**Hand-over after the site visit: tracked post driver for solar parks**

The customer installs solar parks on farmland and hires machines out between jobs. His crews set thousands of steel posts in long straight rows. They want a compact tracked pile driver without a cab, worked by one person on the ground. We expect to sell 120 a year. It should be mid-priced: sturdy, with nothing fitted for show.

What it must do:

- Take posts up to 160 x 120 mm in section, 3.6 m long and 100 kg.
- Strike at least 800 J a blow, 500 times a minute.
- Pull a misplaced post out again with 20 kN.
- Set posts plumb on ground that slopes up to 8° in any direction.
- Correct the post's position by 400 mm across the row and 200 mm along it without moving the tracks.
- Reach a post 1.1 m outside the track's edge, so the tracks keep off finished trenches.
- Climb 15° with a post on board, and travel at 3 km/h on the flat.

Moving it between sites:

- No more than 4.5 t, ready to work.
- The machine itself no more than 2.8 m high, since it travels on a trailer. The crew may prepare it with hand tools.
- It must also be possible to lift it by crane.

Safety and care:

- The operator must be able to stop the engine and all powered motion from every place where he works.
- Nothing may drop if the engine stops or a supply line fails.
- It lives outdoors in mud, dust and rain. Hire-yard mechanics look after it with ordinary tools and no computer.

Processes and suppliers are open.

# The design

## Working along a row

The posts stand in line, so the machine should drive past them. With the mast in front, it would have to back off and steer round every post. I put the mast beside the left track, and the post guide opens toward one end so that tracking away clears the post.

Cap and guide only steer the post; nothing yet carries it while the machine drives. Before release it must get a hand-screwed collar that rests on the guide, and a bar across the guide's slot. They aren't drawn yet: their grip and the guide's strength under a 100 kg post have to be worked out, and the hold tested on a 15° slope.

The price is overhang. By estimate, cradle, mast, hammer unit and post weigh 1.17 t, nearly all outside the track. Engine, tanks and a 197 kg ballast slab sit on the chassis, with the slab 885 mm right of centre.

## Three choices that set the layout

| Question | Chosen | Alternative | Why it loses |
|---|---|---|---|
| Blow | Piston driven by nitrogen and oil | Drop weight | 800 J from 0.3 m needs 272 kg. The fall takes 0.25 s, so with an equal lift it makes about 120 blows/min |
| 3.5 m hammer travel | 1,750 mm cylinder with 2:1 chains | Direct cylinder | Over 7 m long when extended |
| Position | Two straight slides | Swinging boom | Each correction also moves the post on the other axis |

From the chassis outward the axes are tilt, shift along the row, cross slide, fold and mast lift. Tilt gives ±10°, and fold gives 10° outward and 51° inward. The slides give 260 mm along and 500 mm across.

## The blow

The 23 kg piston travels 76 mm. Nitrogen at 18 bar gives about 740 J. Oil on the 569 mm² difference between the piston's stems adds about 200 J after losses. That makes 940 J at 9 m/s, an estimate to be tested.

Each blow uses 0.139 L of oil, so 580 blows/min need 80 L/min. A 30 cm³ pump at 3,000 rpm gives 90. At 170 bar that is 25.5 kW, from a 35 kW diesel. The blows carry off 9 kW, which leaves about 16 kW of heat for a 22 kW cooler. A 0.5 L accumulator on the hammer feeds the fast down stroke.

## Pulling a post out again

The 75 mm hoist cylinder pushes 75 kN, or 37.5 kN at the chains. The hammer unit's weight takes 5.4 kN. The pull acts 776 mm from the mast's centre and loads the sliders, 880 mm apart, with about 22 kN at each end. At a friction of 0.2, 23 kN is left for the post; at 0.3, 20 kN.

Held by the slide alone, 20 kN at full reach would add 37 kN m. So the mast is lowered until its ribbed sole stands on the ground, and the sole takes the vertical load. The offset still puts up to 15.5 kN m (20 kN x 776 mm) through fold and slide. With the mast's own moment added, that must be worked out against the fold cylinder's 22 kN m. The sole also presses on its 0.063 m² with over 0.3 MPa, so soft field soil needs a spreader plate, which isn't drawn yet.

The hoist rod is 50 mm thick with 1.81 m free. Pinned at both ends it buckles at 194 kN, 2.6 times its load. A shoe on a strip guides its head.

## What each axis needs and gets

Worst cases leave out the pulling of posts, and use estimated masses, 10° of lean, and the hammer and post at the top of the mast. The cylinder's weaker direction counts where it must hold both ways.

| Axis | Needs | Gives at 170 bar |
|---|---|---|
| Tilt, 63 mm cylinder | 8.5 kN m | 15.6 kN m on a 427 mm lever |
| Shift, 50 mm | 9 kN | 21 kN |
| Cross slide, 63 mm | 12 kN | 37 kN |
| Fold outward, 90 mm | 12 kN m | 22 kN m on a 276 mm lever |
| Lift, 63 mm | 11 kN | 53 kN |
| Tracks | 14 kN on 15° | 27 kN (2 x 2,400 N m / 0.1755 m) |

At full pressure the fold cylinder puts about 60 kN on each of its two Ø60 pivot pins, or 17 MPa on the bronze bush.

The cross slide is a 220 mm box inside a 250 mm box. At full reach with the mast plumb, the overhang of 16 kN m stresses the inner box to only about 25 MPa. The local load governs: up to about 17 kN on one bronze puck when the mast also leans out. The loaded pucks therefore sit in welded pads 25 mm thick.

## Materials and processes at 120 a year

This volume pays for no dies or castings. Plate, rolled sections and turned parts need only cutting programs and weld fixtures.

| Family | Material | Process | What it asks of the shape |
|---|---|---|---|
| Chassis, arms, carriage | S355 | Laser or plasma cut, welded | Flat profiles, drilled holes |
| Slides, mast, cradle | S355 sections | Sawn, drilled, welded | Constant sections; bare running faces |
| Pivot seats | S355 | Turned, then bored in line after welding | Stock left in the bores |
| Fenders, tanks, firewall | S235 | Laser cut, folded | One thickness, open bends |
| Hood, cabinet walls | DC01, 2 mm | Laser cut, folded | As above |
| Hammer barrel, valve body, piston | 42CrMo4 | Turned, hardened, ground | Reliefs for the wheel |
| Pucks, bushes of the axes | Bronze | Turned | Screwed or pressed in |
| Carriage sliders | PA6 | Milled | 14 mm chamfers past the channels' roots |

I buy engine, pump, valves, cylinders, travel drives, tracks, rollers, leaf chains and seals.

## Hoses, levers and stops

Every axis has a hand lever, and there is no controller. An eight-lever bank rides on the cradle; the travel levers are on the cabinet. The bank's supply and return hoses hang in loops behind the cabinet and run through a tray above the slide.

Three stop buttons lie in series: on the panel, at the lever bank and at the travel levers. They carry the current for the fuel solenoid and the pump's unloading valve themselves, so a stuck relay can't defeat them. Five of the six cylinders have load-holding valves. The hoist is held by a seat valve in the lever bank, and a valve on its cylinder shuts if its hose bursts.

## For the road

Folded to 50° and pinned, the whole mast stands about 3.57 m high. I split it 1,950 mm above the fold pivot with a bolted, dowelled joint. With the top off, the machine is 2.48 m high. Before release the upright's head must get a removable davit with a hand winch, so that the crew can lower the top without a crane. It isn't drawn yet: its reach, strength and weight and the machine's stability under it have to be worked out, and the lowering tested by hand. Lugs on the upright's head and on the deck take the crane slings.

## Building and servicing it

1. Weld, bore and paint the frames.
2. Pin in the tilt frame and fit the slides.
3. Add ballast, tanks, cabinet, running gear and tracks.
4. Fit the engine, then firewall and hood.
5. Pin on the cradle, lower the mast into it, and hang the hammer.

Pucks are reset from outside with a spanner. Nuts at the carriage even the chains. The hammer's tool comes out once the cap guide is unbolted and two pins are drifted from the hammer's head.

## Check against the brief

| Target | Verdict |
|---|---|
| Post 160 x 120 mm, 3.6 m, 100 kg | Size met: 170 x 130 mm window; cap rises 4.09 m above level ground; adapter and guide change with the section. 100 kg not shown: how one person raises such a post into the guide has to be worked out |
| 800 J, 500/min | To be tested; 940 J and 580/min estimated |
| 20 kN pull | To be tested; no margin at a slider friction of 0.3, and the sheaves' friction isn't counted, so a larger hoist bore has to be worked out, as has the fold cylinder's hold; spreader plate for soft soil still missing |
| Plumb on 8° | Range met, ±10°; stability at full reach to be calculated, then tested |
| 400 x 200 mm correction | Met: 500 x 260 mm |
| 1.1 m reach | Met: 1.37 m on the level, 1.23 m with the mast leaning out 8° |
| 15° climb | Pull sufficient; collar and bar that hold the post on board still missing; stability to be calculated, then tested |
| 3 km/h | Met: 3.3 km/h |
| 4.5 t | 3.9 to 4.1 t estimated; to be weighed |
| 2.8 m for transport | Missed with hand tools alone: 2.48 m needs the mast top off, which weighs about 95 kg and takes a crane or hoist |
| Crane lift | Lugs provided; their strength, and that of upright and tilt frame under the slings, to be calculated; balance to be tested |
| Stops, no dropping loads | Provided for the machine's own axes, to be tested; still missing for a post carried on board |
| Outdoor use, ordinary tools | Painted, greased and hand-operated; to be tested in use |
| Mid price | Not costed; needs suppliers' prices and shop hours before release |

Three weak spots stay open. Folded and with the mast top off, the machine still spans about 3.6 m across the tracks, so it travels as a wide load or is craned on crosswise, where it takes 2.36 m. The customer must still be asked whether either suits him. With the axes at their least favourable ends, the mast foot clears the track by only 6 mm, which packed mud can fill. The cross slide must stop some 50 mm sooner on its way in, which still leaves 450 mm but makes the folded machine as much wider. In its own worst pose, the hose tray clears the hood's hinge by 16 mm, and its cleat by 12. Those gaps must be checked against the welding tolerances, and the shift shortened if they don't suffice.

design.py (build123d, millimetres) builds the pieces and their assembly, and ends with product, the parts list, where each made piece names the folder of its shop programs. Its other words: bodies: what moves as one, the first standing still; joins: how the copies of a body hold; joints: a tree, each at 0 in the pose drawn; stops: copies that meet at the end of a range; loops: pins that close a linkage; couples: gears, screws, belts and cables; rolls: how it runs on the floor; cables: drawn only; order: each copy with the way it comes from, and how far; show: about six seconds of the product at work; along: threaded on before the wire is fixed; digs: goes into the ground; yearly: how many are made in a year; spec: the ratings, loads, sizes and flows of such a product; drives: what moves each axis; tools: tool points with their payload. Part 1 of 6:

FILE: design.py
"""Crawler pile driver for solar posts: x across the tracks, y along them, z up."""
import math

from build123d import *


# Plate, pins and bushes
PLATE, THICK = 12, 20
PIN_D, PIN_PLAY, PIN_HOLE = 30, 0.1, 30.3
PRESS, BIG_PRESS = 0.07, 0.09  # interference up to 40 and over 40; a bush's bore closes by about 0.05
BUSH_OD, BUSH_L, BUSH_FLANGE = 38, 40, 5
EYE_W, EYE_R, LUG_R, LUG_H, LUG_BASE = 60, 32, 40, 80, 110
LUG_MID = EYE_W / 2 + 1 + PLATE / 2
PIN_GRIP = 2 * LUG_MID + PLATE + 1
KEEPER_D, KEEPER_T = 44, 5
PIVOT_D, PIVOT_SEAT, PIVOT_PCD, BOSS_D, BOSS_H, PIVOT_FLANGE = 60, 70, 90, 110, 25, 12
BOSS_BORE, BOSS_FACE_D = PIVOT_D + 0.2, 136
TUBE_D, TUBE_WALL, WELD_FIT = 140, 10, 0.2
PUCK_D, PUCK_PITCH, PUCK_GAP, PUCK_PLAY, PUCK_TAIL, PUCK_NUT = 36, 1.5, 7, 0.3, 18, (46, 7)
NIPPLE_DRILL, NIPPLE_DEEP, GREASE_D = 9, 8, 4  # grease nipples M10 x 1
DOWEL_D, DOWEL_IN, DOWEL_OUT, DOWEL_HOLE = 10, 20, 10, 10.2
CLEAR = {4: 4.5, 6: 6.6, 8: 9, 10: 11, 12: 13.5, 16: 17.5, 20: 22}

# Undercarriage: rubber track 300 x 52.5 x 92
TRACK_X, TRACK_W, WHEEL_Z, BAR_SKEW = 850, 300, 215, 8
WHEEL_Y, TRACK_IN, CARCASS, LINKS, TEETH, PITCH_R = 932, 165, 28, 92, 21, 175.5
FRAME_GAP, FRAME_LOW, FRAME_TOP, FRAME_NOSE = 164, -145, 115, -WHEEL_Y - 60  # from the wheel centres
INNER_PLATE = 25  # carries the travel drive
FRAME_IN = TRACK_X - FRAME_GAP / 2 - INNER_PLATE
ROLLER_YS, ROLLER_D, TREAD_W = (-620, -310, 0, 310, 620), 120, 50
ROLLER_Z = WHEEL_Z - TRACK_IN + ROLLER_D / 2
SEAL_D, SEAL_L, IDLER_L, IDLER_BACK = 64, 14, 110, 65
IDLER_AXLE = (-FRAME_GAP / 2 - INNER_PLATE - 0.5, FRAME_GAP / 2 + PLATE + 0.5)
YOKE_L, ADJUSTER_L, ADJUSTER_Z = 190, 420, 240
YOKE_X = (IDLER_L + THICK + 1) / 2
YOKE_BOLTS = [(s * YOKE_X, z) for s in (-1, 1) for z in (-30, 30)]
ADJUSTER_Y = -WHEEL_Y + YOKE_L + PLATE
DRIVE_PILOT, DRIVE_PCD, HUB_PILOT, HUB_PCD, DRIVE_BOLTS, SPROCKET_T = 165, 200, 200, 240, 9, 25
HUB_FACE = (FRAME_GAP - SPROCKET_T) / 2

# Chassis
DECK_X, DECK_Y, DECK_TOP = 680, 1160, 212
DECK_EYE = (DECK_X - 95, DECK_Y - 25)
BEAM_Y, BEAM_W, BEAM_H, BRACE_Y = 290, 150, 100, 770
BEAM_TOP = DECK_TOP + BEAM_H
FENDER_T, FENDER_TOP, FENDER_X, FENDER_LIP = 6, 466, 1030, 32
STAY_Y, STAY_T, STAY_BOLT_X, STAY_BOLT_Z = 650, 10, 990, 245
BALLAST_X, BALLAST, BALLAST_BOLTS = 885, (280, 600, 150), [(0, -200), (0, 200)]
ENGINE = (-190, -850, 450)  # middle of the pump face
ENGINE_FEET, MOUNT_H = [(x, y) for x in (170, 560) for y in (-235, 235)], 45
PUMP_PILOT, PUMP_BOLTS = 101.6, [(-73, 0), (73, 0)]  # SAE B two-bolt flange
PUMP_PORT, RELIEF_PORT = 170, (25, -95, 155)
RADIATOR, COOLER, COOLER_FEET, FOOT_T, CORE, RADIATOR_T, FAN_Z, FAN_RING = (560, ENGINE[1]), (250, 1030), 255, 8, (440, 700), 70, 190, 410
EXHAUST_X, EXHAUST_Z, PIPE_D, PIPE_WALL, PIPE_BEND, PIPE_SOCKET, PIPE_Y, PIPE_END = 330, 760, 50, 2, 100, 25, -400, 1075
LAGGING_D, PIPE_STAY_X, PIPE_STAY_T, PIPE_STAY_HOLES = 66, 1020, 6, [(-40, -22), (-40, 22)]

# Hood and firewall
HOOD_T, HOOD_LEFT, HOOD_RIGHT, HOOD_BACK, HOOD_TOP = 2, -490, 645, -502, 1235
HOOD_CHAMFER, SHOULDER_Z, SHOULDER_ANGLE = 140, 770, 30
LOUVRES, LOUVRE_Z, LOUVRE_PITCH, LOUVRE_L = 7, 917, 27, 80
WALL_T, WALL_FLANGE, WALL_FOOT, WALL_RIB_XS, RIB_T, WALL_PAD = 3, 50, 120, (-150, 595), 8, (96, 112)
WALL_Y = HOOD_BACK + 7
WALL_PADS, PAD_HOLES = [(x, WALL_Y + WALL_FOOT / 2) for x in WALL_RIB_XS], [(x, y) for x in (-28, 28) for y in (-32, 32)]
SOCKET_Y = WALL_Y - WALL_T - 3
HINGE_XS, HINGE_L, HINGE_Y, HINGE_Z = (-150, 510), 160, WALL_Y - WALL_T, HOOD_TOP + 10
HINGE_HOLES = [(-55, 32), (55, 32)]
HOOD_OPEN, STUD_X, STRUT_FOOT, STRUT_HEAD = 60, 635, (HINGE_Y - 37, 425), (HINGE_Y - 100, 895)
LOCK_AT, CAM_DEEP, CAM_T, CAM_W, HOOK_R, FINGER, FINGER_H = (-1115, 300), 18, 4, 18, 35, (25, -16), 8
GRIP_AT, GRIP, SEAL_STRIP = (-1110, 450), (36, 100), 25
GROMMET_HOLE, WALL_GROMMETS, SUCTION_HOLE, SUCTION_AT = 50, [(-330, 700), (200, 600), (-345, 550)], 80, (ENGINE[0] - PUMP_PORT, ENGINE[2])

# Tanks
TANK_X, TANK_W, TANK_H, TANK_T, TANK_FOOT = 910, 330, 466, 4, 50
TANK_L, TANK_FEET = 650, [(x, y) for y in (-125, 125) for x in (-100, 70)]
TANK_YS = (-DECK_Y + TANK_L / 2, DECK_Y - TANK_L / 2)
TANK_Z = FENDER_TOP + TANK_FOOT + TANK_T
NECK_Y, NECK_D, NECK_BORE, NECK_PCD, NECK_H = -145, 180, 110, 146, 20
GAUGE_X, GAUGE_Z, GAUGE_HOLES = 90, 320, [(0, -90), (0, 90)]
OUTLET_Y, OUTLET_Z, G1, G34 = -145, 150, 33.25, 26.44  # pipe threads G1 and G3/4
FUEL_Z, FUEL_BOSS, DRAIN_Y, DRAIN_Z, DRAIN_BOSS, BAFFLE_X, BAFFLE, SUCTION_OUT = 40, (70, 25), 200, 13, (42, 16), -62, (520, 400), (80, 42)

# Cabinet
CABINET_X, CABINET_W, CABINET_H, CABINET_T, SKID_H, FLOOR_T, ROOF_T = -815, 410, 887, 2, 20, 4, 3
CABINET_L, CABINET_SEAM_Y, RECESS, STILE, SKID_YS, SKID_XS = 360, -140, 40, 20, (-160, 140), (-160, -35)
CABINET_Y, CABINET_Z = -DECK_Y + CABINET_L / 2, FENDER_TOP + SKID_H + FLOOR_T
PANEL_SCREWS = [(s * (CABINET_L / 2 - CABINET_T - STILE / 2), z) for s in (-1, 1) for z in (40, 443, 846)]
BUTTONS = {"Stop button": (110, 600), "Key switch": (30, 600), "Warning lamp": (-45, 600), "Charge lamp": (-105, 600), "Throttle knob": (-60, 470), "Reset button": (30, 470)}
DIALS = [(-70, 740), (70, 740)]
ROOF_FITTINGS = {"Isolator": (-20, 40), "Beacon socket": (55, 60)}
BATTERY, BATTERY_X, BATTERY_BOLTS = (175, 278, 175), 40, [(-107, 0), (107, 0)]
POLES = [(-55, -110), (-55, 110)]
BOARD, BOARD_T, BOARD_Z, STANDOFF_L = (200, 100), 1.6, 600, 12
BOARD_HOLES = [(x, y) for x in (-94, 94) for y in (-44, 44)]
PLUGS = {  # keyed plugs along the board's upper and lower edge
    **{name: (22 * k - 77, 38) for k, name in enumerate(("Supply", "Key switch", "Stop button", "Mast stop", "Travel stop", "Beacon socket", "Hour meter"))},
    **{name: (22 * k - 77, -38) for k, name in enumerate(("Fuel solenoid", "Starter", "Reset button", "Neutral switch", "Unloading valve", "Warning lamp", "Senders", "Temperature gauge"))},
}
RAIL_XS, RAIL_Z, RAIL_L, RAIL_BAR_ZS, RAIL_HOLES = (-1166, -935), 1074, 492, (859, 908, 1033, 1310), (-120, 120)
TRAVEL_VALVE, TRAVEL_VALVE_HOLES, LEVER_L, LEVER_RAKE = (-800, 1060), [(-70, 0), (70, 0)], 155, 30
STOP_TAB, STOP_TAB_T, TRAVEL_STOP_Z, MAST_STOP_W = 60, 5, 1260, 480
CABINET_GROMMETS, BACKING_X, BACKING = [(-700, 760), (-880, 860)], -825, (260, 320)
BACK_BOLTS = [*[(RAIL_XS[1], RAIL_Z + z) for z in RAIL_HOLES], *[(TRAVEL_VALVE[0] + x, TRAVEL_VALVE[1]) for x, _ in TRAVEL_VALVE_HOLES]]

# Tilt frame, shift and cross slide
TILT_Z, TILT, SHIFT, STATION_X, ROCKER_X = 680, 10, 130, 590, 42
BAR_D, BAR_PLAY, BAR_Z, SLEEVE_D, SLEEVE_SEAT, SLEEVE_L, EAR_T, SADDLE_Y = 80, 0.25, 875, 120, 90, 240, 30, 102
SLEEVE_BORE, SLEEVE_SEAT_L = 85, 62
EAR_Y = SLEEVE_L / 2 + BUSH_FLANGE + SHIFT + 3
PEDESTAL_X = DECK_X - THICK / 2
TILT_TUBE_L = 2 * (DECK_X - THICK - BUSH_FLANGE - 1)
TILT_PIN, SHIFT_PIN_Y, SHIFT_EYE_Y = (440, 740), 550, -50
SLIDE_Z, OUTER, OUTER_WALL, OUTER_ENDS = 1080, 250, 8, (-750, 965)
INNER, INNER_WALL, INNER_ENDS, SLIDE_PUCK_XS, SLIDE_PUCK_Y = 220, 12, (-1050, 700), (-695, 250), 66
PUCK_PAD_L, PUCK_PAD_T = 110, 25
SLIDE_OUT, SLIDE_IN, SLIDE_PIN_XS, CHEEK_T, BRIDGE_T = 400, 100, (-40, -910), 15, 40
SLIDE_TOP = SLIDE_Z + OUTER / 2
UPRIGHT_X, UPRIGHT_W, HEAD_Z, HEAD_W, HEAD_H, HEAD_L, HEAD_PLATE = 875, 150, 1550, 200, 100, 980, (176, 320)
UPRIGHT_BOLTS, UPRIGHT_WALL, CRUSH_D, CRUSH_WALL = [(-35, 32), (35, 32)], 6, 28, 5
TRAY_ENDS, TRAY_Y, TRAY_Z, TRAY_W, TRAY_H, TRAY_POST_XS = (-100, 790), -170, 1324, 80, 36, (-90, 310)
TRAY_CLEAT = (20, 6, 60)

# Cradle and mast; u runs across the mast and w along it, both from the fold pivot
PIVOT_X, PIVOT_Z, LEAN, FOLD_OUT, FOLD_IN, EAR_R = -1125, 1050, 2.5, -10, 51, 165
FOLD_TUBE_L, FOLD_BASE, FOLD_PIN, BACK_WS, BACK_T = 360, (-420, 1275), (-60, 300), (190, 640), 25
FOLD_EAR_Y = FOLD_TUBE_L / 2 + BUSH_FLANGE + 1
TRAVEL_FOLD, TRAVEL_PIN_AT, TRAVEL_PIN_THROW, LOCK_SLEEVE_D, LOCK_SLEEVE_BORE, SAFETY_PIN_D, SAFETY_HOLE, SAFETY_PIN_OUT = 50, (-34, 177), 45, 56, 32, 8, 8.2, 56
LOCK_SLEEVE_L, SAFETY_RAKE = FOLD_EAR_Y - INNER / 2 - CHEEK_T - 3, 30
MAST_U, MAST_DEPTH, MAST_FOOT, CRADLE_DEPTH, CRADLE_LOW, COLLAR_W, COLLAR_BACK = -250, 150, -910, 180, -60, 1106, 12
MAST_Y, MAST_TOP, CRADLE_TOP, FLANGE, MAST_WALL, CRADLE_WALL = 200, 3700, 1250, 75, 9, 8
CHANNEL_ROOT = 14  # largest root radius of the rolled channels, which are drawn sharp
CRADLE_Y = MAST_Y + PUCK_GAP + CRADLE_WALL
MAST_BACK, CRADLE_BACK = MAST_U + MAST_DEPTH / 2, MAST_U + CRADLE_DEPTH / 2
CRADLE_PUCK_WS, CRADLE_PUCK_Y, TIE_WS = (10, 1180), 42, (-620, 0, 650, 1850, 2050, 2850, MAST_TOP - 60)
SPLICE_W, SPLICE_RIM, SPLICE_BOLTS, SPLICE_DOWELS = 1950, 50, [(-102, 35), (102, 35), (-45, -27), (45, -27)], [(-95, -20), (95, -20)]
LIFT_WS, LIFT_TIE_H, LIFT_DOWN, LIFT_UP = (1500, 570), 300, 170, 330  # the foot goes 100 below level ground
LIFT_U = MAST_BACK - PLATE + THICK + LUG_H
COLLAR_WINDOW = LIFT_U + 65  # the lift cylinder's feed pipe and lower port pass through it
FALL, RISE, SHEAVE_W, CHAIN_R, SHEAVE_T = 400, 3100, 1700, 48, 41
CHAIN_H = 15  # plate height of leaf chain BL566 (ISO 4347 LH1066), which is 32.7 wide; the sheaves' tread and groove are to that standard
HOIST_W, HOIST_BOLT_WS, WEB_W, WEB_H = MAST_FOOT + LUG_H, (1375, 1415), 180, 480
HOIST_SLOT, HOIST_WASHER = 24, (24, 13, 2.5)  # slots in the lift tie let the hoist's barrel stand on its pin and grow as it warms
ANCHOR_BLOCK, ANCHOR_BLOCK_H, ANCHOR_HEAD, ANCHOR_SHANK, ANCHOR_THREAD, TAKE_UP, JAM_NUT, SPLIT_PIN_D = 30, 50, 50, 120, 115, 35, 8, 4
ANCHOR_WS = [w + (ANCHOR_BLOCK_H - h) / 2 for w, h in ((LIFT_WS[0], LIFT_TIE_H), (WEB_W, WEB_H))]
CHAIN_Y = EYE_W / 2 + 0.5 + BUSH_FLANGE + SHEAVE_T / 2
SHEAVE_GRIP = 2 * CHAIN_Y + SHEAVE_T + 1
SHEAVE_R, CROSSHEAD_H, CROSSHEAD_HOLES, SHOE_T, CHAIN_GUARD_T = CHAIN_R + CHAIN_H / 2, 50, [(0, -16), (0, 16)], 10, 4
STRIP, STRIP_ENDS, STRIP_GAP, STRIP_FOOT, SHOE_PLAY = (12, 50), (1530, 3660), 1, (20, 12), 1
STRIP_U, STRIP_WS = MAST_DEPTH / 2 - PLATE - STRIP_FOOT[1] - STRIP[0] / 2, (LIFT_WS[0] + 120, *TIE_WS[3:])
STOP_BLOCK, STOP_HOLES, FOOT_BAR, FOOT_BAR_L, SOLE_RIB_US = (100, 30, 40), (-28, 28), 40, 174, (-272, -205)
FOOT_TOE, KNUCKLE_U = 15, -350
GUIDE_TAIL, GUIDE_SWING, GUIDE_ROOM, GUIDE_PIN_D, GUIDE_PIN_L, GUIDE_THREAD = 60, 30, 12, 16, 16, 18  # GUIDE_ROOM: lets the guide ride up 10 degrees with a post in it
GUIDE_Y = (FOOT_BAR_L + PLATE) / 2 + 1
GUIDE_W = MAST_FOOT - THICK - FOOT_BAR / 2
GUIDE_BLOCK_HOLES = [(130, 0), (220, 0)]
VALVE_U, VALVE_W, VALVE_PLATE, VALVE_LOW = -355, 315, (380, 320), 200
VALVE_HOLES, COVER_HOLES, GUARD_WS, GUARD_D, GUARD_REACH = [(x, y) for x in (-152, 152) for y in (-100, 100)], (-150, 150), (215, 422), 14, 205
SECTIONS, SECTION_PITCH, PORT_ZS, END_PORT = 8, 34, (38, 66), (148, 52)
PEG = (8, 1205)
HOSE_CLAMP, HOSE_CLAMP_YS, HOSE_CLAMP_SCREWS = (128, 30, 30), (-36, -12, 12, 36), [(-54, 0), (54, 0)]
HOSE_EYES, HOSE_EYE_W = [(-300, 275), (-250, 275)], 1750

# Carriage and hammer; heights are w, as on the mast
HAMMER_U, CARRIAGE_GAP, CARRIAGE_TOP, CARRIAGE_LOW, NOSE = -845, 200, 428, 56, -215
CLAMP_BOLTS, SPACER_D, WASHER_T = [(x, w) for w in (370, 55) for x in (-112, 112)], 36, 4
SHIM_T, CAP_SHIM_T, CLAMP_BITE = 1, 2, 0.4
CARRIAGE_W, HEAD_FLATS = CARRIAGE_GAP + 2 * THICK, CARRIAGE_GAP - 2 * SHIM_T
NOSE_HOLES, NOSE_PIN_HOLES, CHEEK_HOLES = [(-181, 215), (-181, 115)], [(-181, 356), (-181, 165)], [(-35, 195), (90, 195)]
SLIDER_WS, SLIDER_H, SLIDER_PLAY, STUB_D, STUB_SPIGOT, STUB_COLLAR = (-380, 500), 100, 1.5, 50, 40, 6
CAP_HALF, CAP_LOW, ADAPTER_W, ADAPTER_T, ADAPTER_HOLES, BUFFER_T = 140, -392, -375.5, 25, (-70, 70), 20
CAP_BAND, CAP_BAND_W = (8, 40), -20
CAP_GAP, CAP_FLOOR_W, CAP_WINDOW = CARRIAGE_W + 2 * CAP_SHIM_T, ADAPTER_W + (ADAPTER_T + THICK) / 2, (170, 130)
POST, POST_FOOT, POST_PLAY, ANVIL_DROP, ANVIL_H, ANVIL_SOCKET = (120, 60), -1085, 3, 20, 130, 18
ANVIL_W = CAP_FLOOR_W + THICK / 2 + BUFFER_T + ANVIL_DROP
HEAD_D, BODY_D, BODY_FLATS, BARREL_D, ROD_XY = 250, 226, 180, 160, 68
FRONT_W, GLAND_W, BARREL_W, BODY_W, BACK_W, TOP_W, CAP_H = 53, 352, 395, 687, 890, 1030, 35
SPIGOT, CHAMBER_D, BORE_D, NOSE_D, TAIL_D, TOOL_D, TOOL_SEAT, TOOL_BUSH_L = 15, 100, 85, 75, 70, 90, 110, 70
SCALLOP_R = 25  # room in the gas cap for a socket on each side rod's nut
ROOT_R, SHOULDER_R, RELIEF_W = 1.5, 1.2, 5  # inside corners of hardened pieces
TOOL_DROP, CAP_SINK, CAP_PCD, CORD, GROOVE_DEEP, GROOVE_W, PACKING_DEEP, PACKING_H, PACKING_ROOM = 30, 13, 128, 4, 3.2, 5, 5, 6, 6.3
BARREL_SPIGOT, SPIGOT_PLAY, STEM_PLAY = 158, 0.03, 0.14  # spigots and bores are ground in one holding: the housings stand 0.02 off each other at most, and the stems have 0.07 a side
STRIKE_W, THRUST_W, SHOULDER_W, STROKE, BLOW_STROKE, SLIP = 252, 232, 212, 90, 76, 0.1
RETAINER_W, RETAINER_HOLE, RETAINER_PLAY, RETAINER_ENDS, RETAINER_PLUG, TOOL_WAIST, DRIFT_D = 138, 25, 0.4, (-95, 70), (27, 2), 70, 12
RETAINER_Y = (TOOL_WAIST + RETAINER_HOLE) / 2
SIDE_ROD_L, SIDE_ROD_IN, SIDE_ROD_THREAD, SIDE_ROD_WAIST, LOCK_WASHER, TALL_NUT = 745, 40, 45, 16.5, (30.7, 21.4, 3.4), 20.3
LAND_WS = (445, 506, 562, 592)  # edges of the piston's two lands at the blow
POT_D, LOWER_CHAMBER_D, CHAMBER_WS = 85.2, 102, (439, 459)  # 6 past the blow the lower land leaves the chamber and enters a dashpot, whose oil stops a blank blow
# Each stem passes, from the oil outward, a drain groove to the return, a step seal and a U-packing; then the nose a wiper and the tail the gas packing
DRAIN_WS, STEP_WS, NOSE_SEAL_W, TAIL_SEAL_WS, WIPER_W = (375, 844), (366, 854), 357, (866, 880), 348
DRAIN_GROOVE, STEP_GROOVE, WIPER_GROOVE, DRAIN_D, DRAIN_R = (3, 7), (5.35, 4.2), (4, 4), 5, 75  # depth and width; the step seals' to ISO 7425-2

# Pressure always stands under the lower land and lifts the piston against the nitrogen. After 72 mm that land uncovers the pilot hole, and
# pressure under the distributor's collar lifts it: it shuts the return and opens pressure to the larger upper face, and oil and gas drive the
# piston down. 21 mm before the blow the piston's waist joins pilot and return; the upper chamber's pressure on the distributor's wider top puts it back.
SPOOL_D, SPOOL_COLLAR_D, SPOOL_BORE, SPOOL_PLAY, SPOOL_L, SPOOL_SKIRT, SPOOL_STROKE = 90, 96, 75, 0.05, 118, 18, 10
SPOOL_W = BODY_W + SPIGOT - SPOOL_SKIRT
SPOOL_COLLAR_WS, SPOOL_GROOVE_WS, RETURN_EDGE_W, FEED_WS, FEED_D = (718, 728), (752, 768), 757, (774, 794), 106
SPOOL_HOLES, SPOOL_HOLE_D = 12, 12
PRESSURE, TRANSFER, RETURN, PILOT, CLOCK = 160, 340, 200, 90, 300  # bearings of the four galleries and of the dowels that line them up; the first two both join lower chamber and feed groove
FEED_W, ACCUMULATOR_D, ACCUMULATOR_H, ACCUMULATOR_FOOT, ACCUMULATOR_BOLTS = sum(FEED_WS) / 2, 130, 85, 18, [(x, y) for x in (-42, 42) for y in (-64, 64)]  # on the far flat
BODY_COVER, BODY_COVER_W, BODY_COVER_HOLES = (110, 135, 6), 775, [(x, y) for x in (-44, 44) for y in (-56, 56)]
GALLERY_R, GALLERY_D, GALLERY_L, FACE_CORD, FACE_SEAT = 64, 18, 180, 2.5, (25, 2)
PLUG_PITCH, PLUG_L, PLUG_TAP = 1.5, 10, 13  # taper plugs DIN 906
PORTS, SPOT_FACE = [(PRESSURE, 852), (RETURN, 747)], (42, 2.5)  # G3/4 to ISO 1179
BARREL_HOLES = [(PRESSURE, sum(CHAMBER_WS) / 2, 20), (RETURN, 545, 12), (PILOT, 522, 12), (TRANSFER, sum(CHAMBER_WS) / 2, 20)]  # bearing, height and plug of each cross hole
BODY_HOLES = [(PRESSURE, FEED_W, 20), (PILOT, 712, 12), (TRANSFER, FEED_W, 20)]
TOOL_W = ANVIL_W + ANVIL_H - ANVIL_SOCKET
SIDE_RODS = [(x, y) for x in (-ROD_XY, ROD_XY) for y in (-ROD_XY, ROD_XY)]

X, Y, Z = Vector(1, 0, 0), Vector(0, 1, 0), Vector(0, 0, 1)
SIDES = (-1, 1)
UP, DOWN = (Align.CENTER, Align.CENTER, Align.MIN), (Align.CENTER, Align.CENTER, Align.MAX)
MAST = Pos(PIVOT_X, 0, PIVOT_Z) * Rot(0, LEAN, 0)
HAMMER = MAST * Pos(HAMMER_U, 0, 0)
CABINET = Pos(CABINET_X, CABINET_Y, CABINET_Z)
TANKS = [Pos(TANK_X, y, TANK_Z) for y in TANK_YS]


def turned(point, angle):
    c, s = math.cos(math.radians(angle)), math.sin(math.radians(angle))
    return point[0] * c - point[1] * s, point[0] * s + point[1] * c


def circle_of(d, count, start=0):
    return [turned((d / 2, 0), start + 360 * k / count) for k in range(count)]


def fold_length(angle):
    x, z = turned(FOLD_PIN, -angle)
    return math.dist((PIVOT_X + x, PIVOT_Z + z), FOLD_BASE)


def tilt_length(angle):
    y, z = turned((TILT_PIN[0], TILT_PIN[1] - TILT_Z), angle)
    return math.dist((y, TILT_Z + z), (TILT_PIN[0], DECK_TOP + LUG_H))


def strut_length(angle):
    y, z = turned((STRUT_HEAD[0] - HINGE_Y, STRUT_HEAD[1] - HINGE_Z), -angle)
    return math.dist((HINGE_Y + y, HINGE_Z + z), STRUT_FOOT)


def shoulder_x(z):
    return HOOD_LEFT + (z - SHOULDER_Z) * math.tan(math.radians(SHOULDER_ANGLE))


# Cylinders: bore, outside, rod, closed length, stroke
RAMS = {
    "Tilt": (63, 75, 35, tilt_length(-TILT), tilt_length(TILT) - tilt_length(-TILT)),
    "Shift": (50, 60, 30, SHIFT_PIN_Y - SHIFT_EYE_Y - SHIFT, 2 * SHIFT),
    "Slide": (63, 75, 35, SLIDE_PIN_XS[0] - SLIDE_PIN_XS[1] - SLIDE_IN, SLIDE_IN + SLIDE_OUT),
    "Fold": (90, 105, 45, fold_length(FOLD_IN), fold_length(FOLD_OUT) - fold_length(FOLD_IN)),
    "Lift": (63, 75, 35, LIFT_WS[0] - LIFT_WS[1] - LIFT_DOWN, LIFT_DOWN + LIFT_UP),
    "Hoist": (75, 87, 50, SHEAVE_W - HOIST_W - FALL / 2, (FALL + RISE) / 2),
}
RAM_NECK, RAM_FLOOR, RAM_PISTON, RAM_NOSE = 50, 65, 35, 60
RAM_BLOCKS = {**dict.fromkeys(RAMS, 105), "Hoist": 2142}  # middle of the valve block
RAM_PORTS = {**{name: size[1] / 2 + 16 for name, size in RAMS.items()}, "Hoist": 80}  # from the axis; the hoist's hoses pass outside the chain anchors


# Features

def outline(*corners, mode=Mode.ADD):
    """A closed outline in the sketch; a corner's third number is its radius."""
    face = Face(Wire.make_polygon([corner[:2] for corner in corners]))
    for x, y, *radius in corners:
        if radius:
            face = face.fillet_2d(radius[0], [face.vertices().sort_by_distance((x, y, 0))[0]])
    add(face, mode=mode)


def holes(d, *points):
    with Locations(*points):
        Circle(d / 2, mode=Mode.SUBTRACT)


def slots(length, width, *points, mode=Mode.SUBTRACT):
    with Locations(*points):
        SlotOverall(length, width, mode=mode)


def bore(d, depth, *places):
    """Holes that start at each place and run down its z."""
    with Locations(*places):
        Cylinder(d / 2, depth, align=DOWN, mode=Mode.SUBTRACT)


def tapped(d, depth, *places, pitch=None):
    """Blind threads, each with its tap drill three pitches deeper."""
    pitch = pitch or {6: 1, 8: 1.25, 10: 1.5, 12: 1.75, 16: 2, 20: 2.5}[d]
    bore(d, depth, *places)
    bore(round(d - pitch, 1), depth + 3 * pitch, *places)


def oil_way(d, depth, *places):
    """Drilled holes that end in the drill's point."""
    bore(d, depth, *places)
    with Locations(*[place * Pos(0, 0, -depth) for place in places]):
        Cone(0, d / 2, 0.3 * d, align=DOWN, mode=Mode.SUBTRACT)


def grease_way(depth, place):
    oil_way(NIPPLE_DRILL, depth, place)
    bore(10, NIPPLE_DEEP, place)


def plugged_way(plug_d, depth, place):
    bore(plug_d - PLUG_PITCH, depth, place)
    bore(plug_d, PLUG_TAP, place)


def rod(d, length, *places):
    with Locations(*places):
        Cylinder(d / 2, length, align=UP)


def block(xs, ys, zs, mode=Mode.ADD):
    with Locations((xs[0], ys[0], zs[0])):
        Box(xs[1] - xs[0], ys[1] - ys[0], zs[1] - zs[0], align=Align.MIN, mode=mode)


def folded(points, thickness, radius):
    """The section of a folded sheet, through points on its middle line."""
    with BuildSketch() as section:
        with BuildLine():
            FilletPolyline(*points, radius=radius + thickness / 2)
        trace(line_width=thickness)
    return section.sketch


def box_section(w, h, wall):
    RectangleRounded(w, h, 2 * wall)
    RectangleRounded(w - 2 * wall, h - 2 * wall, wall, mode=Mode.SUBTRACT)


def channel_section(w, h, wall):
    outline((-w / 2, 0), (w / 2, 0), (w / 2, h), (w / 2 - wall, h), (w / 2 - wall, wall), (wall - w / 2, wall), (wall - w / 2, h), (-w / 2, h))


def groove(r, floor, z, width):
    """Corners of a groove, in rising order, in a face of radius r."""
    return [(r, z - width / 2), (floor, z - width / 2), (floor, z + width / 2), (r, z + width / 2)]


def ring_groove(r, z):
    return groove(r, r - GROOVE_DEEP, z, GROOVE_W)


def bore_groove(rod_d, z, deep=PACKING_DEEP, width=PACKING_ROOM):
    """In falling order, as a bore is drawn."""
    return groove((rod_d + STEM_PLAY) / 2, rod_d / 2 + deep, z, width)[::-1]


def round_groove(r, floor, low, high):
    """Corners of a groove with round roots, in rising order, in a hardened diameter of radius r."""
    return [(r, low), (floor, low, ROOT_R), (floor, high, ROOT_R), (r, high)]


def aim(point, way, across=None):
    """The place at a point whose z points that way, with its x across."""
    way = Vector(way).normalized()
    return Plane(origin=point, x_dir=across or (Y if abs(way.X) > 0.9 else X), z_dir=way).location


def under(place):
    return place * Rot(180, 0, 0)


def side(x, y, z):
    """A plate that stands along the tracks: its sketch is y and z."""
    return aim((x, y, z), X, Y)


def front(x, y, z):
    """A plate that stands across the tracks: its sketch is x and z."""
    return aim((x, y, z), -Y, X)


def radial(r, bearing, z):
    """The place on a round body's skin whose z points outward and whose x points down."""
    x, y = turned((1, 0), bearing)
    return aim((r * x, r * y, z), (x, y, 0), -Z)


def ends(length):
    return [aim((0, 0, s * length / 2), Z * s) for s in SIDES]


def flat(w, h, thickness, d=None, points=()):
    """A rectangular plate about its middle, with one size of hole."""
    with BuildPart() as plate:
        with BuildSketch():
            Rectangle(w, h)
            if points:
                holes(d, *points)
        extrude(amount=thickness / 2, both=True)
    return plate.part


def flanged_bush(bore_d, seat, length, flange):
    """The flange lies on z = 0, the shank is pressed in below it."""
    r, out = bore_d / 2, (seat + (BIG_PRESS if seat > 40 else PRESS)) / 2
    with BuildPart() as bush:
        with BuildSketch(Plane.XZ):
            outline((r, -length), (out - 1, -length), (out, 1 - length), (out, 0), (flange / 2, 0), (flange / 2, BUSH_FLANGE), (r + 1, BUSH_FLANGE), (r, BUSH_FLANGE - 1))
        revolve(axis=Axis.Z)
    return bush.part


def headed_pin(grip):
    r, h = (PIN_D - PIN_PLAY) / 2, grip / 2
    with BuildPart() as pin:
        with BuildSketch(Plane.XZ):
            outline((0, -h), (r - 1, -h), (r, 1 - h), (r, h), (KEEPER_D / 2, h), (KEEPER_D / 2, h + 5), (KEEPER_D / 2 - 1, h + 6), (0, h + 6))
        revolve(axis=Axis.Z)
        tapped(12, 24, ends(grip)[0])
    return pin.part


def axle_ends(span):
    return [aim((0, 0, z), Z * s) for s, z in zip(SIDES, span)]


def sealed_axle(span, between, thread):
    """The shaft of a track wheel, with the two collars that carry its face seals."""
    with BuildPart() as shaft:
        rod(PIN_D - PIN_PLAY, span[1] - span[0], (0, 0, span[0]))
        rod(SEAL_D, SEAL_L, *[under(end) for end in ends(between)])
        tapped(thread, 2 * thread, *axle_ends(span))
    return shaft.part


def sealed_wheel(d, between):
    """The shell of a track wheel; its bushes, oil and seals are inside."""
    h, t = between / 2 - SEAL_L - 0.2, TREAD_W / 2
    half = [(PIN_D / 2, h), (SEAL_D / 2 + 2, h), (SEAL_D / 2 + 2, t), (d / 2 - 3, t), (d / 2, t - 3)]
    with BuildPart() as wheel:
        with BuildSketch(Plane.XZ):
            outline(*half, *[(r, -z) for r, z in reversed(half)])
        revolve(axis=Axis.Z)
    return wheel.part


def washer(d, hole, thickness):
    with BuildPart() as disc:
        with BuildSketch():
            Circle(d / 2)
            holes(hole, (0, 0))
        extrude(amount=thickness)
    return disc.part


# Pins, bushes and lugs that all joints share

def make_bush():
    return flanged_bush(PIN_D + 0.05, BUSH_OD, BUSH_L, 50)


def make_pivot_bush():
    return flanged_bush(PIVOT_D + 0.15, PIVOT_SEAT, 60, 90)


def make_sleeve_bush():
    return flanged_bush(BAR_D + BAR_PLAY + 0.05, SLEEVE_SEAT, 60, 104)


def make_cylinder_pin():
    return headed_pin(PIN_GRIP)


SHEAVE_NIPPLE, SHEAVE_GREASE = Pos(0, 0, SHEAVE_GRIP / 2 + 6), SHEAVE_GRIP / 2 + 6
SHEAVE_OUTLETS = [radial(PIN_D / 2, 0, s * (SHEAVE_GRIP / 2 - 28)) for s in SIDES]


def make_sheave_pin():
    with BuildPart() as pin:
        add(headed_pin(SHEAVE_GRIP))
        grease_way(SHEAVE_GREASE, SHEAVE_NIPPLE)
        oil_way(NIPPLE_DRILL, SHEAVE_GREASE, ends(SHEAVE_GRIP)[0])
        bore(GREASE_D, PIN_D / 2, *SHEAVE_OUTLETS)
    return pin.part


def make_keeper():
    return washer(KEEPER_D, CLEAR[12], KEEPER_T)


def make_cylinder_lug():
    """About its pin, with its foot at y = -LUG_H."""
    with BuildPart() as lug:
        with BuildSketch():
            outline((-LUG_BASE / 2, -LUG_H), (LUG_BASE / 2, -LUG_H), (LUG_R - 6, LUG_R, 33), (6 - LUG_R, LUG_R, 33))
            holes(PIN_HOLE, (0, 0))
        extrude(amount=PLATE / 2, both=True)
    return lug.part


def make_tilt_lug():
    """About its pin; its heel is welded to the cross beam, which takes the load off the deck plate."""
    heel, top = BEAM_Y + BEAM_W / 2 - TILT_PIN[0], BEAM_H - LUG_H - 16
    with BuildPart() as lug:
        with BuildSketch():
            outline((heel, 18 - LUG_H), (heel + 18, -LUG_H), (LUG_BASE / 2, -LUG_H), (LUG_R - 6, LUG_R, 33), (6 - LUG_R, LUG_R, 33), (heel, top))
            holes(PIN_HOLE, (0, 0))
        extrude(amount=PLATE / 2, both=True)
    return lug.part


PUCK_PIN, LONG_TAIL = (5, 6), PUCK_TAIL + PUCK_PAD_T


def puck_pins(tail):
    return [aim((s * 11, 0, -tail), -Z) for s in SIDES]


def wear_puck(tail):
    """Bronze wear puck M36 x 1.5: screwed through the outer member with a pin spanner until it touches the inner one, eased a fifth of a turn and locked."""
    r, face = PUCK_D / 2, PUCK_GAP - PUCK_PLAY
    with BuildPart() as puck:
        with BuildSketch(Plane.XZ):
            outline((0, -tail), (r - 1, -tail), (r, 1 - tail), (r, face - 1.5), (r - 1.5, face), (0, face))
        revolve(axis=Axis.Z)
        bore(*PUCK_PIN, *puck_pins(tail))
    return puck.part


def make_puck():
    return wear_puck(PUCK_TAIL)


def make_long_puck():
    return wear_puck(LONG_TAIL)


def make_puck_nut():
    return nut(PUCK_D, *PUCK_NUT)


def make_grease_nipple():
    with BuildPart() as nipple:
        rod(10, 6, (0, 0, -6))
        with BuildSketch():
            RegularPolygon(5.5, 6, major_radius=False)
        extrude(amount=3)
        bore(4, 2, (0, 0, 3))
    return nipple.part


def make_pivot_boss():
    """Each pair is bored in line, faced and tapped after welding."""
    r, face = BOSS_BORE / 2, BOSS_FACE_D / 2
    with BuildPart() as boss:
        with BuildSketch(Plane.XZ):
            outline((r, -THICK), (BOSS_D / 2 - 1, -THICK), (BOSS_D / 2, 1 - THICK), (BOSS_D / 2, 0), (face + 2, 0), (face + 2, BOSS_H - 2), (face, BOSS_H), (r + 1, BOSS_H), (r, BOSS_H - 1))
        revolve(axis=Axis.Z)
        tapped(10, 20, *[(x, y, BOSS_H) for x, y in circle_of(PIVOT_PCD, 3, 90)])
    return boss.part


PIVOT_NIPPLE, PIVOT_GREASE_Z = Pos(0, 0, PIVOT_FLANGE), -66


def turned_pivot_pin():
    r, length = (PIVOT_D - PIN_PLAY) / 2, 108
    with BuildPart() as pin:
        with BuildSketch(Plane.XZ):
            outline((0, -length), (r - 2, -length), (r, 2 - length), (r, 0), (60, 0), (60, PIVOT_FLANGE - 1), (59, PIVOT_FLANGE), (0, PIVOT_FLANGE))
        revolve(axis=Axis.Z)
    return pin.part


def make_pivot_pin():
    with BuildPart() as pin:
        add(turned_pivot_pin())
        bore(CLEAR[10], PIVOT_FLANGE, *[(x, y, PIVOT_FLANGE) for x, y in circle_of(PIVOT_PCD, 3, 90)])
        grease_way(PIVOT_FLANGE - PIVOT_GREASE_Z + GREASE_D, PIVOT_NIPPLE)
        bore(GREASE_D, PIVOT_D / 2, radial(PIVOT_D / 2, 0, PIVOT_GREASE_Z))
    return pin.part


def make_tube_plug():
    """Each pair is bored in line after welding."""
    r, out, length = PIVOT_SEAT / 2, TUBE_D / 2 - TUBE_WALL - 0.1, 65
    with BuildPart() as plug:
        with BuildSketch(Plane.XZ):
            outline((r, -length), (out - 2, -length), (out, 2 - length), (out, -4), (out - 4, 0), (r + 1, 0), (r, -1))
        revolve(axis=Axis.Z)
    return plug.part


def pivot_tube(length):
    with BuildPart() as tube:
        with BuildSketch():
            Circle(TUBE_D / 2)
            holes(TUBE_D - 2 * TUBE_WALL, (0, 0))
        extrude(amount=length / 2, both=True)
    return tube.part


def make_lifting_lug():
    with BuildPart() as lug:
        with BuildSketch():
            outline((-70, 0), (70, 0), (28, 85, 42), (-28, 85, 42))
            holes(36, (0, 50))
        extrude(amount=PLATE / 2, both=True)
    return lug.part


def make_gusset():
    with BuildPart() as gusset:
        with BuildSketch():
            outline((14, 0), (130, 0), (130, 8), (8, 125), (0, 125), (0, 14))
        extrude(amount=PLATE / 2, both=True)
    return gusset.part


# Undercarriage

def along_track(link, radius):
    """The place on the belt so many links from the sprocket's far tooth; y points outward."""
    arc = math.pi * PITCH_R
    half = arc + 2 * WHEEL_Y
    lap, run = divmod(link * 2 * half / LINKS + arc / 2, half)
    angle = math.degrees(min(run, arc) / PITCH_R) - 90
    x, y = turned((radius, 0), angle)
    return Rot(0, 0, 180 * lap) * Pos(WHEEL_Y + x - max(run - arc, 0), y) * Rot(0, 0, angle - 90)


def make_track():
    tread = TRACK_IN + CARCASS
    with BuildSketch() as section:
        Trapezoid(58, 26, 68, rotation=180)
    with BuildPart() as gap:  # between two chevron bars
        for s in SIDES:
            extrude(section.sketch, amount=TRACK_W / 2 + 5, dir=(-math.tan(math.radians(BAR_SKEW)), 0, s))
    with BuildPart() as track:
        with BuildSketch():
            SlotCenterToCenter(2 * WHEEL_Y, 2 * WHEEL_Z)
            SlotCenterToCenter(2 * WHEEL_Y, 2 * TRACK_IN, mode=Mode.SUBTRACT)
        extrude(amount=TRACK_W / 2, both=True)
        with Locations(*[along_track(k, tread + 13) for k in range(0, LINKS, 2)]):
            add(gap.part, mode=Mode.SUBTRACT)
        with BuildSketch():  # groove between the two rows of bars
            SlotCenterToCenter(2 * WHEEL_Y, 2 * WHEEL_Z + 10)
            SlotCenterToCenter(2 * WHEEL_Y, 2 * tread + 4, mode=Mode.SUBTRACT)
        extrude(amount=18, both=True, mode=Mode.SUBTRACT)
        with BuildSketch():  # windows between the forged cores
            with Locations(*[along_track(k, PITCH_R + 5) for k in range(LINKS)]):
                Rectangle(31, 40)
        extrude(amount=16, both=True, mode=Mode.SUBTRACT)
        with BuildSketch(Plane.XY.offset(TREAD_W / 2 + 2), Plane.XY.offset(-TREAD_W / 2 - 18)):  # guide horns
            with Locations(*[along_track(k + 0.5, TRACK_IN - 9) for k in range(LINKS)]):
                Trapezoid(24, 24, 76, rotation=180)
        extrude(amount=16)
    return track.part


def frame_side():
    """The sketch that both plates of a track frame share, about the line of the wheel centres."""
    outline((FRAME_NOSE, -105), (FRAME_NOSE + 40, FRAME_LOW), (WHEEL_Y - 60, FRAME_LOW), (WHEEL_Y, -130), (WHEEL_Y, FRAME_TOP), (FRAME_NOSE + 30, FRAME_TOP), (FRAME_NOSE, FRAME_TOP - 30))
    slots(2 * IDLER_BACK + PIN_D, PIN_D + 0.6, (-WHEEL_Y, 0))  # open at the nose
    holes(CLEAR[16], *[(y, ROLLER_Z - WHEEL_Z) for y in ROLLER_YS])


def make_inner_frame_plate():
    with BuildPart() as plate:
        with BuildSketch():
            frame_side()
            with Locations((WHEEL_Y, 0)):
                Circle(135)
            holes(DRIVE_PILOT + 1, (WHEEL_Y, 0))
            holes(CLEAR[12], *[(WHEEL_Y + y, z) for y, z in circle_of(DRIVE_PCD, DRIVE_BOLTS)])
        extrude(amount=INNER_PLATE / 2, both=True)
    return plate.part


def make_outer_frame_plate():
    with BuildPart() as plate:
        with BuildSketch():
            frame_side()
            holes(410, (WHEEL_Y, 0))
            outline((WHEEL_Y - 185, -200), (WHEEL_Y, -200), (WHEEL_Y, 200), (WHEEL_Y - 185, 200), mode=Mode.SUBTRACT)
            slots(120, 60, (ADJUSTER_Y + ADJUSTER_L - 70, ADJUSTER_Z - WHEEL_Z))  # window to the grease valve
            holes(10, *[(s * STAY_Y, STAY_BOLT_Z - WHEEL_Z) for s in SIDES])
        extrude(amount=PLATE / 2, both=True)
    return plate.part


def make_frame_top():
    return flat(FRAME_GAP + PLATE, 2 * (WHEEL_Y - 212), PLATE)


def make_bulkhead():
    return flat(FRAME_GAP, 2 * (WHEEL_Z + FRAME_TOP - ADJUSTER_Z - 20), PLATE, CLEAR[16], [(0, -20)])


def make_roller():
    return sealed_wheel(ROLLER_D, FRAME_GAP)


def make_roller_axle():
    return sealed_axle((-FRAME_GAP / 2, FRAME_GAP / 2), FRAME_GAP, 16)


def make_idler():
    with BuildPart() as idler:
        add(sealed_wheel(2 * TRACK_IN, IDLER_L))
        bore(75, TREAD_W, *[(x, y, TREAD_W / 2) for x, y in circle_of(180, 4, 45)])
    return idler.part


def make_idler_axle():
    return sealed_axle(IDLER_AXLE, IDLER_L, 12)


def make_yoke_cheek():
    with BuildPart() as cheek:
        with BuildSketch():
            outline((-42, -40, 35), (YOKE_L, -40), (YOKE_L, 75), (60, 75), (-42, 38, 35))
            holes(PIN_HOLE, (0, 0))
        extrude(amount=THICK / 2, both=True)
        tapped(10, 20, *[aim((YOKE_L, ADJUSTER_Z - WHEEL_Z + z, 0), X) for _, z in YOKE_BOLTS[:2]])
    return cheek.part


def make_yoke_plate():
    with BuildPart() as plate:
        add(flat(FRAME_GAP - 2, 130, PLATE, CLEAR[10], YOKE_BOLTS))
        bore(CLEAR[16], PLATE, (0, 0, PLATE / 2))
    return plate.part


def make_sprocket():
    root, tip = TRACK_IN - 0.5, 188
    with BuildSketch() as gap:
        outline((root, -12.5, 5), (tip + 6, -25), (tip + 6, 25), (root, 12.5, 5))
    with BuildPart() as sprocket:
        with BuildSketch():
            Circle(tip)
            with PolarLocations(0, TEETH, 180 / TEETH):
                add(gap.sketch, mode=Mode.SUBTRACT)
            holes(HUB_PILOT + 0.2, (0, 0))
            holes(CLEAR[12], *circle_of(HUB_PCD, DRIVE_BOLTS))
        extrude(amount=SPROCKET_T / 2, both=True)
        chamfer(sprocket.faces().sort_by()[0].inner_wires().sort_by(SortBy.LENGTH)[-1].edges(), 2)
    return sprocket.part


def make_travel_motor():
    """Fixed part of the travel drive; z = 0 is its mounting face."""
    with BuildPart() as motor:
        with BuildSketch(Plane.XZ):
            outline((0, -95), (68, -95), (72, -PLATE), (DRIVE_PILOT / 2, -PLATE), (DRIVE_PILOT / 2, 0), (114, 0), (114, 22), (75, 22), (75, 150), (0, 150))
        revolve(axis=Axis.Z)
        block((-55, 55), (-40, 40), (-130, -95))  # counterbalance valve
        bore(12, 22, *[(x, y, 22) for x, y in circle_of(DRIVE_PCD, DRIVE_BOLTS)])
    return motor.part


def make_travel_hub():
    """Ring gear housing of the travel drive, which turns."""
    with BuildPart() as hub:
        with BuildSketch(Plane.XZ):
            outline((75.1, 22.5), (105, 22.5), (105, 47), (134, 47), (134, HUB_FACE), (HUB_PILOT / 2, HUB_FACE), (HUB_PILOT / 2, 175), (92, 183), (92, 190), (0, 190), (0, 150.2), (75.1, 150.2))
        revolve(axis=Axis.Z)
        bore(12, HUB_FACE - 47, *[(x, y, HUB_FACE) for x, y in circle_of(HUB_PCD, DRIVE_BOLTS)])
        rod(22, 5, *[(x, y, 190) for x, y in circle_of(110, 2)])  # oil plugs
    return hub.part


def make_track_adjuster():
    with BuildPart() as adjuster:
        rod(56, ADJUSTER_L, (0, 0, 0))
        rod(104, 14, (0, 0, 0), (0, 0, 270))
        with Locations(*[(0, 0, 30 + 32 * k) for k in range(8)]):  # recoil spring
            Cylinder(50, 18)
        rod(16, 44, aim((0, 0, ADJUSTER_L - 70), X))  # grease valve
        tapped(16, 30, aim((0, 0, 0), -Z), (0, 0, ADJUSTER_L))
    return adjuster.part


# Chassis

def make_deck():
    with BuildPart() as deck:
        with BuildSketch():
            Rectangle(2 * DECK_X, 2 * DECK_Y)
            with Locations(*[(s * DECK_X, WHEEL_Y) for s in SIDES]):  # room for the travel motors
                RectangleRounded(130, 190, 20, mode=Mode.SUBTRACT)
            holes(12, *[(ENGINE[0] + x, ENGINE[1] + y) for x, y in ENGINE_FEET])
            holes(10, *[(RADIATOR[0], RADIATOR[1] + s * COOLER_FEET) for s in SIDES], *[(COOLER[0] + s * COOLER_FEET, COOLER[1]) for s in SIDES])
            holes(10, *[(x + dx, y + dy) for x, y in WALL_PADS for dx, dy in PAD_HOLES])
            slots(200, 120, (ENGINE[0] + 370, ENGINE[1]))  # sump drain
        extrude(amount=PLATE / 2, both=True)
    return deck.part


def make_edge_bar():
    return flat(50, 30, 2 * DECK_X)


def make_cross_beam():
    with BuildPart() as beam:
        with BuildSketch():
            box_section(BEAM_W, BEAM_H, 8)
        extrude(amount=FRAME_IN, both=True)
    return beam.part


def fender(s, mounts):
    """Wall, ledge and lip over the track on side s; mounts are (x, y, size) of the bolts that pass the ledge."""
    low, top, wall = DECK_TOP - PLATE, FENDER_TOP - FENDER_T / 2, DECK_X + FENDER_T / 2
    section = folded([(s * wall, low), (s * wall, top), (s * FENDER_X, top), (s * (FENDER_X + FENDER_LIP), top - FENDER_LIP)], FENDER_T, 10)
    with BuildPart() as sheet:
        with BuildSketch(Plane.XZ):
            add(section)
        extrude(amount=DECK_Y, both=True)
        with BuildSketch(Plane.YZ.offset(s * wall)):  # notches for beams and motor
            with Locations((-BEAM_Y, low), (BEAM_Y, low)):
                Rectangle(BEAM_W + 1, 2 * (BEAM_TOP - low) + 1)
            with Locations((WHEEL_Y, low)):
                RectangleRounded(250, 280, 60)
        extrude(amount=FENDER_T, both=True, mode=Mode.SUBTRACT)
        for x, y, size in [*mounts, *[(s * STAY_BOLT_X, k * STAY_Y, 10) for k in SIDES]]:
            bore(CLEAR[size], FENDER_T, (x, y, FENDER_TOP))
    return sheet.part


SKID_BOLTS = [(CABINET_X + x, CABINET_Y + y) for y in SKID_YS for x in SKID_XS]
TANK_BOLTS = [(TANK_X + x, middle + y) for middle in TANK_YS for x, y in TANK_FEET]


def make_left_fender():
    return fender(-1, [(x, y, 10) for x, y in SKID_BOLTS])


def make_right_fender():
    return fender(1, [*[(x, y, 10) for x, y in TANK_BOLTS], *[(BALLAST_X + x, y, 16) for x, y in BALLAST_BOLTS], *[(PIPE_STAY_X + x, PIPE_Y + y, 8) for x, y in PIPE_STAY_HOLES]])


def make_fender_stay():
    """About the track's centre line, with x outward."""
    foot, out, top = FRAME_GAP / 2 + PLATE + STAY_T / 2, 172, FENDER_TOP - FENDER_T - STAY_T / 2
    section = folded([(foot, STAY_BOLT_Z - 22), (foot, 296), (out, 296 + out - foot), (out, top), (STAY_BOLT_X - TRACK_X - 16, top)], STAY_T, 10)
    with BuildPart() as stay:
        with BuildSketch(Plane.XZ):
            add(section)
        extrude(amount=30, both=True)
        bore(CLEAR[10], STAY_T, aim((foot + STAY_T / 2, 0, STAY_BOLT_Z), X))
        bore(10, STAY_T, (STAY_BOLT_X - TRACK_X, 0, top + STAY_T / 2))
    return stay.part

def make_pedestal():
    deck, beam, inner = DECK_TOP - TILT_Z, BEAM_TOP - TILT_Z, BEAM_Y - BEAM_W / 2
    half = [(inner, deck), (inner, beam), (BEAM_Y + 15, beam), (BEAM_Y + 15, beam + 130), (62, 95, 90)]
    with BuildPart() as pedestal:
        with BuildSketch():
            outline(*half, *[(-y, *rest) for y, *rest in reversed(half)])
            holes(BOSS_D + 1, (0, 0))
            slots(220, 110, (0, -270))  # hose way
        extrude(amount=THICK / 2, both=True)
    return pedestal.part


def make_frame_brace():
    """Steadies the overhung ends of a track frame against deck and fender."""
    plate, wall, deck, low, top = FRAME_IN, DECK_X + FENDER_T, DECK_TOP - PLATE, WHEEL_Z + FRAME_LOW + 15, WHEEL_Z + FRAME_TOP - 10
    with BuildPart() as brace:
        with BuildSketch():
            outline((plate, low), (plate, top), (wall, top), (wall, deck), (DECK_X - 200, deck), (DECK_X - 200, deck - 15), (plate - 30, low))
        extrude(amount=PLATE / 2, both=True)
    return brace.part


def make_tie_down():
    with BuildPart() as plate:
        with BuildSketch():
            outline((-82, 0), (82, 0), (82, 58, 22), (-82, 58, 22))
            holes(26, (-54, 32), (54, 32))
        extrude(amount=PLATE / 2, both=True)
    return plate.part


def make_ballast():
    with BuildPart() as slab:
        with BuildSketch():
            RectangleRounded(*BALLAST[:2], 30)
        extrude(amount=BALLAST[2] / 2, both=True)
        tapped(16, 32, *[aim((x, y, -BALLAST[2] / 2), -Z) for x, y in BALLAST_BOLTS])
    return slab.part


# Power unit

def make_engine():
    """About the pump face of its bell housing; the crank lies along x."""
    sole, mouth = DECK_TOP + MOUNT_H - ENGINE[2], Vector(EXHAUST_X, SOCKET_Y, EXHAUST_Z) - Vector(ENGINE)
    with BuildPart() as engine:
        with BuildSketch(Plane.XZ):  # bell housing
            outline((0, 0), (110, 0), (110, 185), (40, 185), (0, 110))
        revolve(axis=Axis.X)
        with BuildSketch(Plane.YZ.offset(110)):  # sump, block, head and rocker cover
            outline((-105, -205, 25), (105, -205, 25), (135, -100), (135, 90), (100, 160), (100, 360), (75, 360), (70, 430, 30), (-70, 430, 30), (-75, 360), (-100, 360), (-100, 160), (-135, 90), (-135, -100))
        extrude(amount=520)
        for x, y in ENGINE_FEET:
            block((x - 35, x + 35), sorted((y * 0.35, y * 1.15)), (sole, sole + PLATE))
        rod(92, 200, aim((110, -170, 30), X))  # starter
        rod(130, 140, aim((490, -155, 250), X))  # alternator
        rod(85, 130, aim((400, -100, 20), -Y))  # oil filter
        block((260, 520), (100, 195), (70, 220))  # injection pump
        for y in (-120, 120):  # manifolds and their risers
            rod(60, 420, aim((160, y, 310), X))
            rod(55, 220, (300, y, 310))
        rod(170, 360, aim((130, -105, 560), X))  # air filter
        rod(160, 460, aim((120, 125, 560), X))  # silencer
        with BuildLine(Plane.YZ.offset(mouth.X)):  # down pipe, with bellows, socket and band clamp
            FilletPolyline((125, 560), (255, 560), (255, mouth.Z), (mouth.Y - PIPE_SOCKET - 2, mouth.Z), radius=40)
        with BuildSketch(Plane(origin=(mouth.X, 125, 560), z_dir=Y)):
            Circle(PIPE_D / 2)
        sweep()
        rod(PIPE_D + 16, 110, (mouth.X, 255, mouth.Z + 70))
        rod(PIPE_D + 5, PIPE_SOCKET + 6, aim(mouth, -Y))
        rod(PIPE_D + 12, 22, aim(mouth, -Y))
        bore(PIPE_D + 0.3, PIPE_SOCKET, aim(mouth, Y))
        rod(140, 28, aim((630, 0, 0), X))
        rod(100, 72, aim((630, 0, FAN_Z), X))
        with BuildSketch(Plane.YZ.offset(675)):  # fan
            with Locations((0, FAN_Z)):
                with PolarLocations(115, 7):
                    Trapezoid(85, 150, 80, rotation=90)
        extrude(amount=22)
        bore(CLEAR[12], PLATE, *[(x, y, sole + PLATE) for x, y in ENGINE_FEET])
        bore(PUMP_PILOT + 0.1, 10, aim((0, 0, 0), -X))
        bore(22.3, 44, aim((0, 0, 0), -X))
        tapped(12, 24, *[aim((0, y, z), -X) for y, z in PUMP_BOLTS])
    return engine.part


PIPE_LEGS = (PIPE_Y - SOCKET_Y + PIPE_SOCKET, PIPE_END - EXHAUST_X)


def make_tail_pipe():
    """About its corner. It leads the gas out over the right fender, away from the operator and the hoses."""
    with BuildPart() as pipe:
        with BuildLine():
            FilletPolyline((0, -PIPE_LEGS[0]), (0, 0), (PIPE_LEGS[1], 0), radius=PIPE_BEND)
        with BuildSketch(Plane.XZ.offset(PIPE_LEGS[0])):
            Circle(PIPE_D / 2)
            holes(PIPE_D - 2 * PIPE_WALL, (0, 0))
        sweep()
    return pipe.part


def make_lagging():
    return washer(LAGGING_D, PIPE_D, PIPE_STAY_X - PIPE_STAY_T / 2 - EXHAUST_X - PIPE_BEND)


def make_pipe_stay():
    """The pipe slides in it as it warms."""
    t, h = PIPE_STAY_T / 2, EXHAUST_Z - FENDER_TOP
    section = folded([(-65, t), (0, t), (0, h + 45)], PIPE_STAY_T, 10)
    with BuildPart() as stay:
        with BuildSketch(Plane.XZ):
            add(section)
        extrude(amount=42, both=True)
        bore(PIPE_D + 1, PIPE_STAY_T, aim((t, 0, h), X))
        bore(CLEAR[8], PIPE_STAY_T, *[(x, y, PIPE_STAY_T) for x, y in PIPE_STAY_HOLES])
    return stay.part
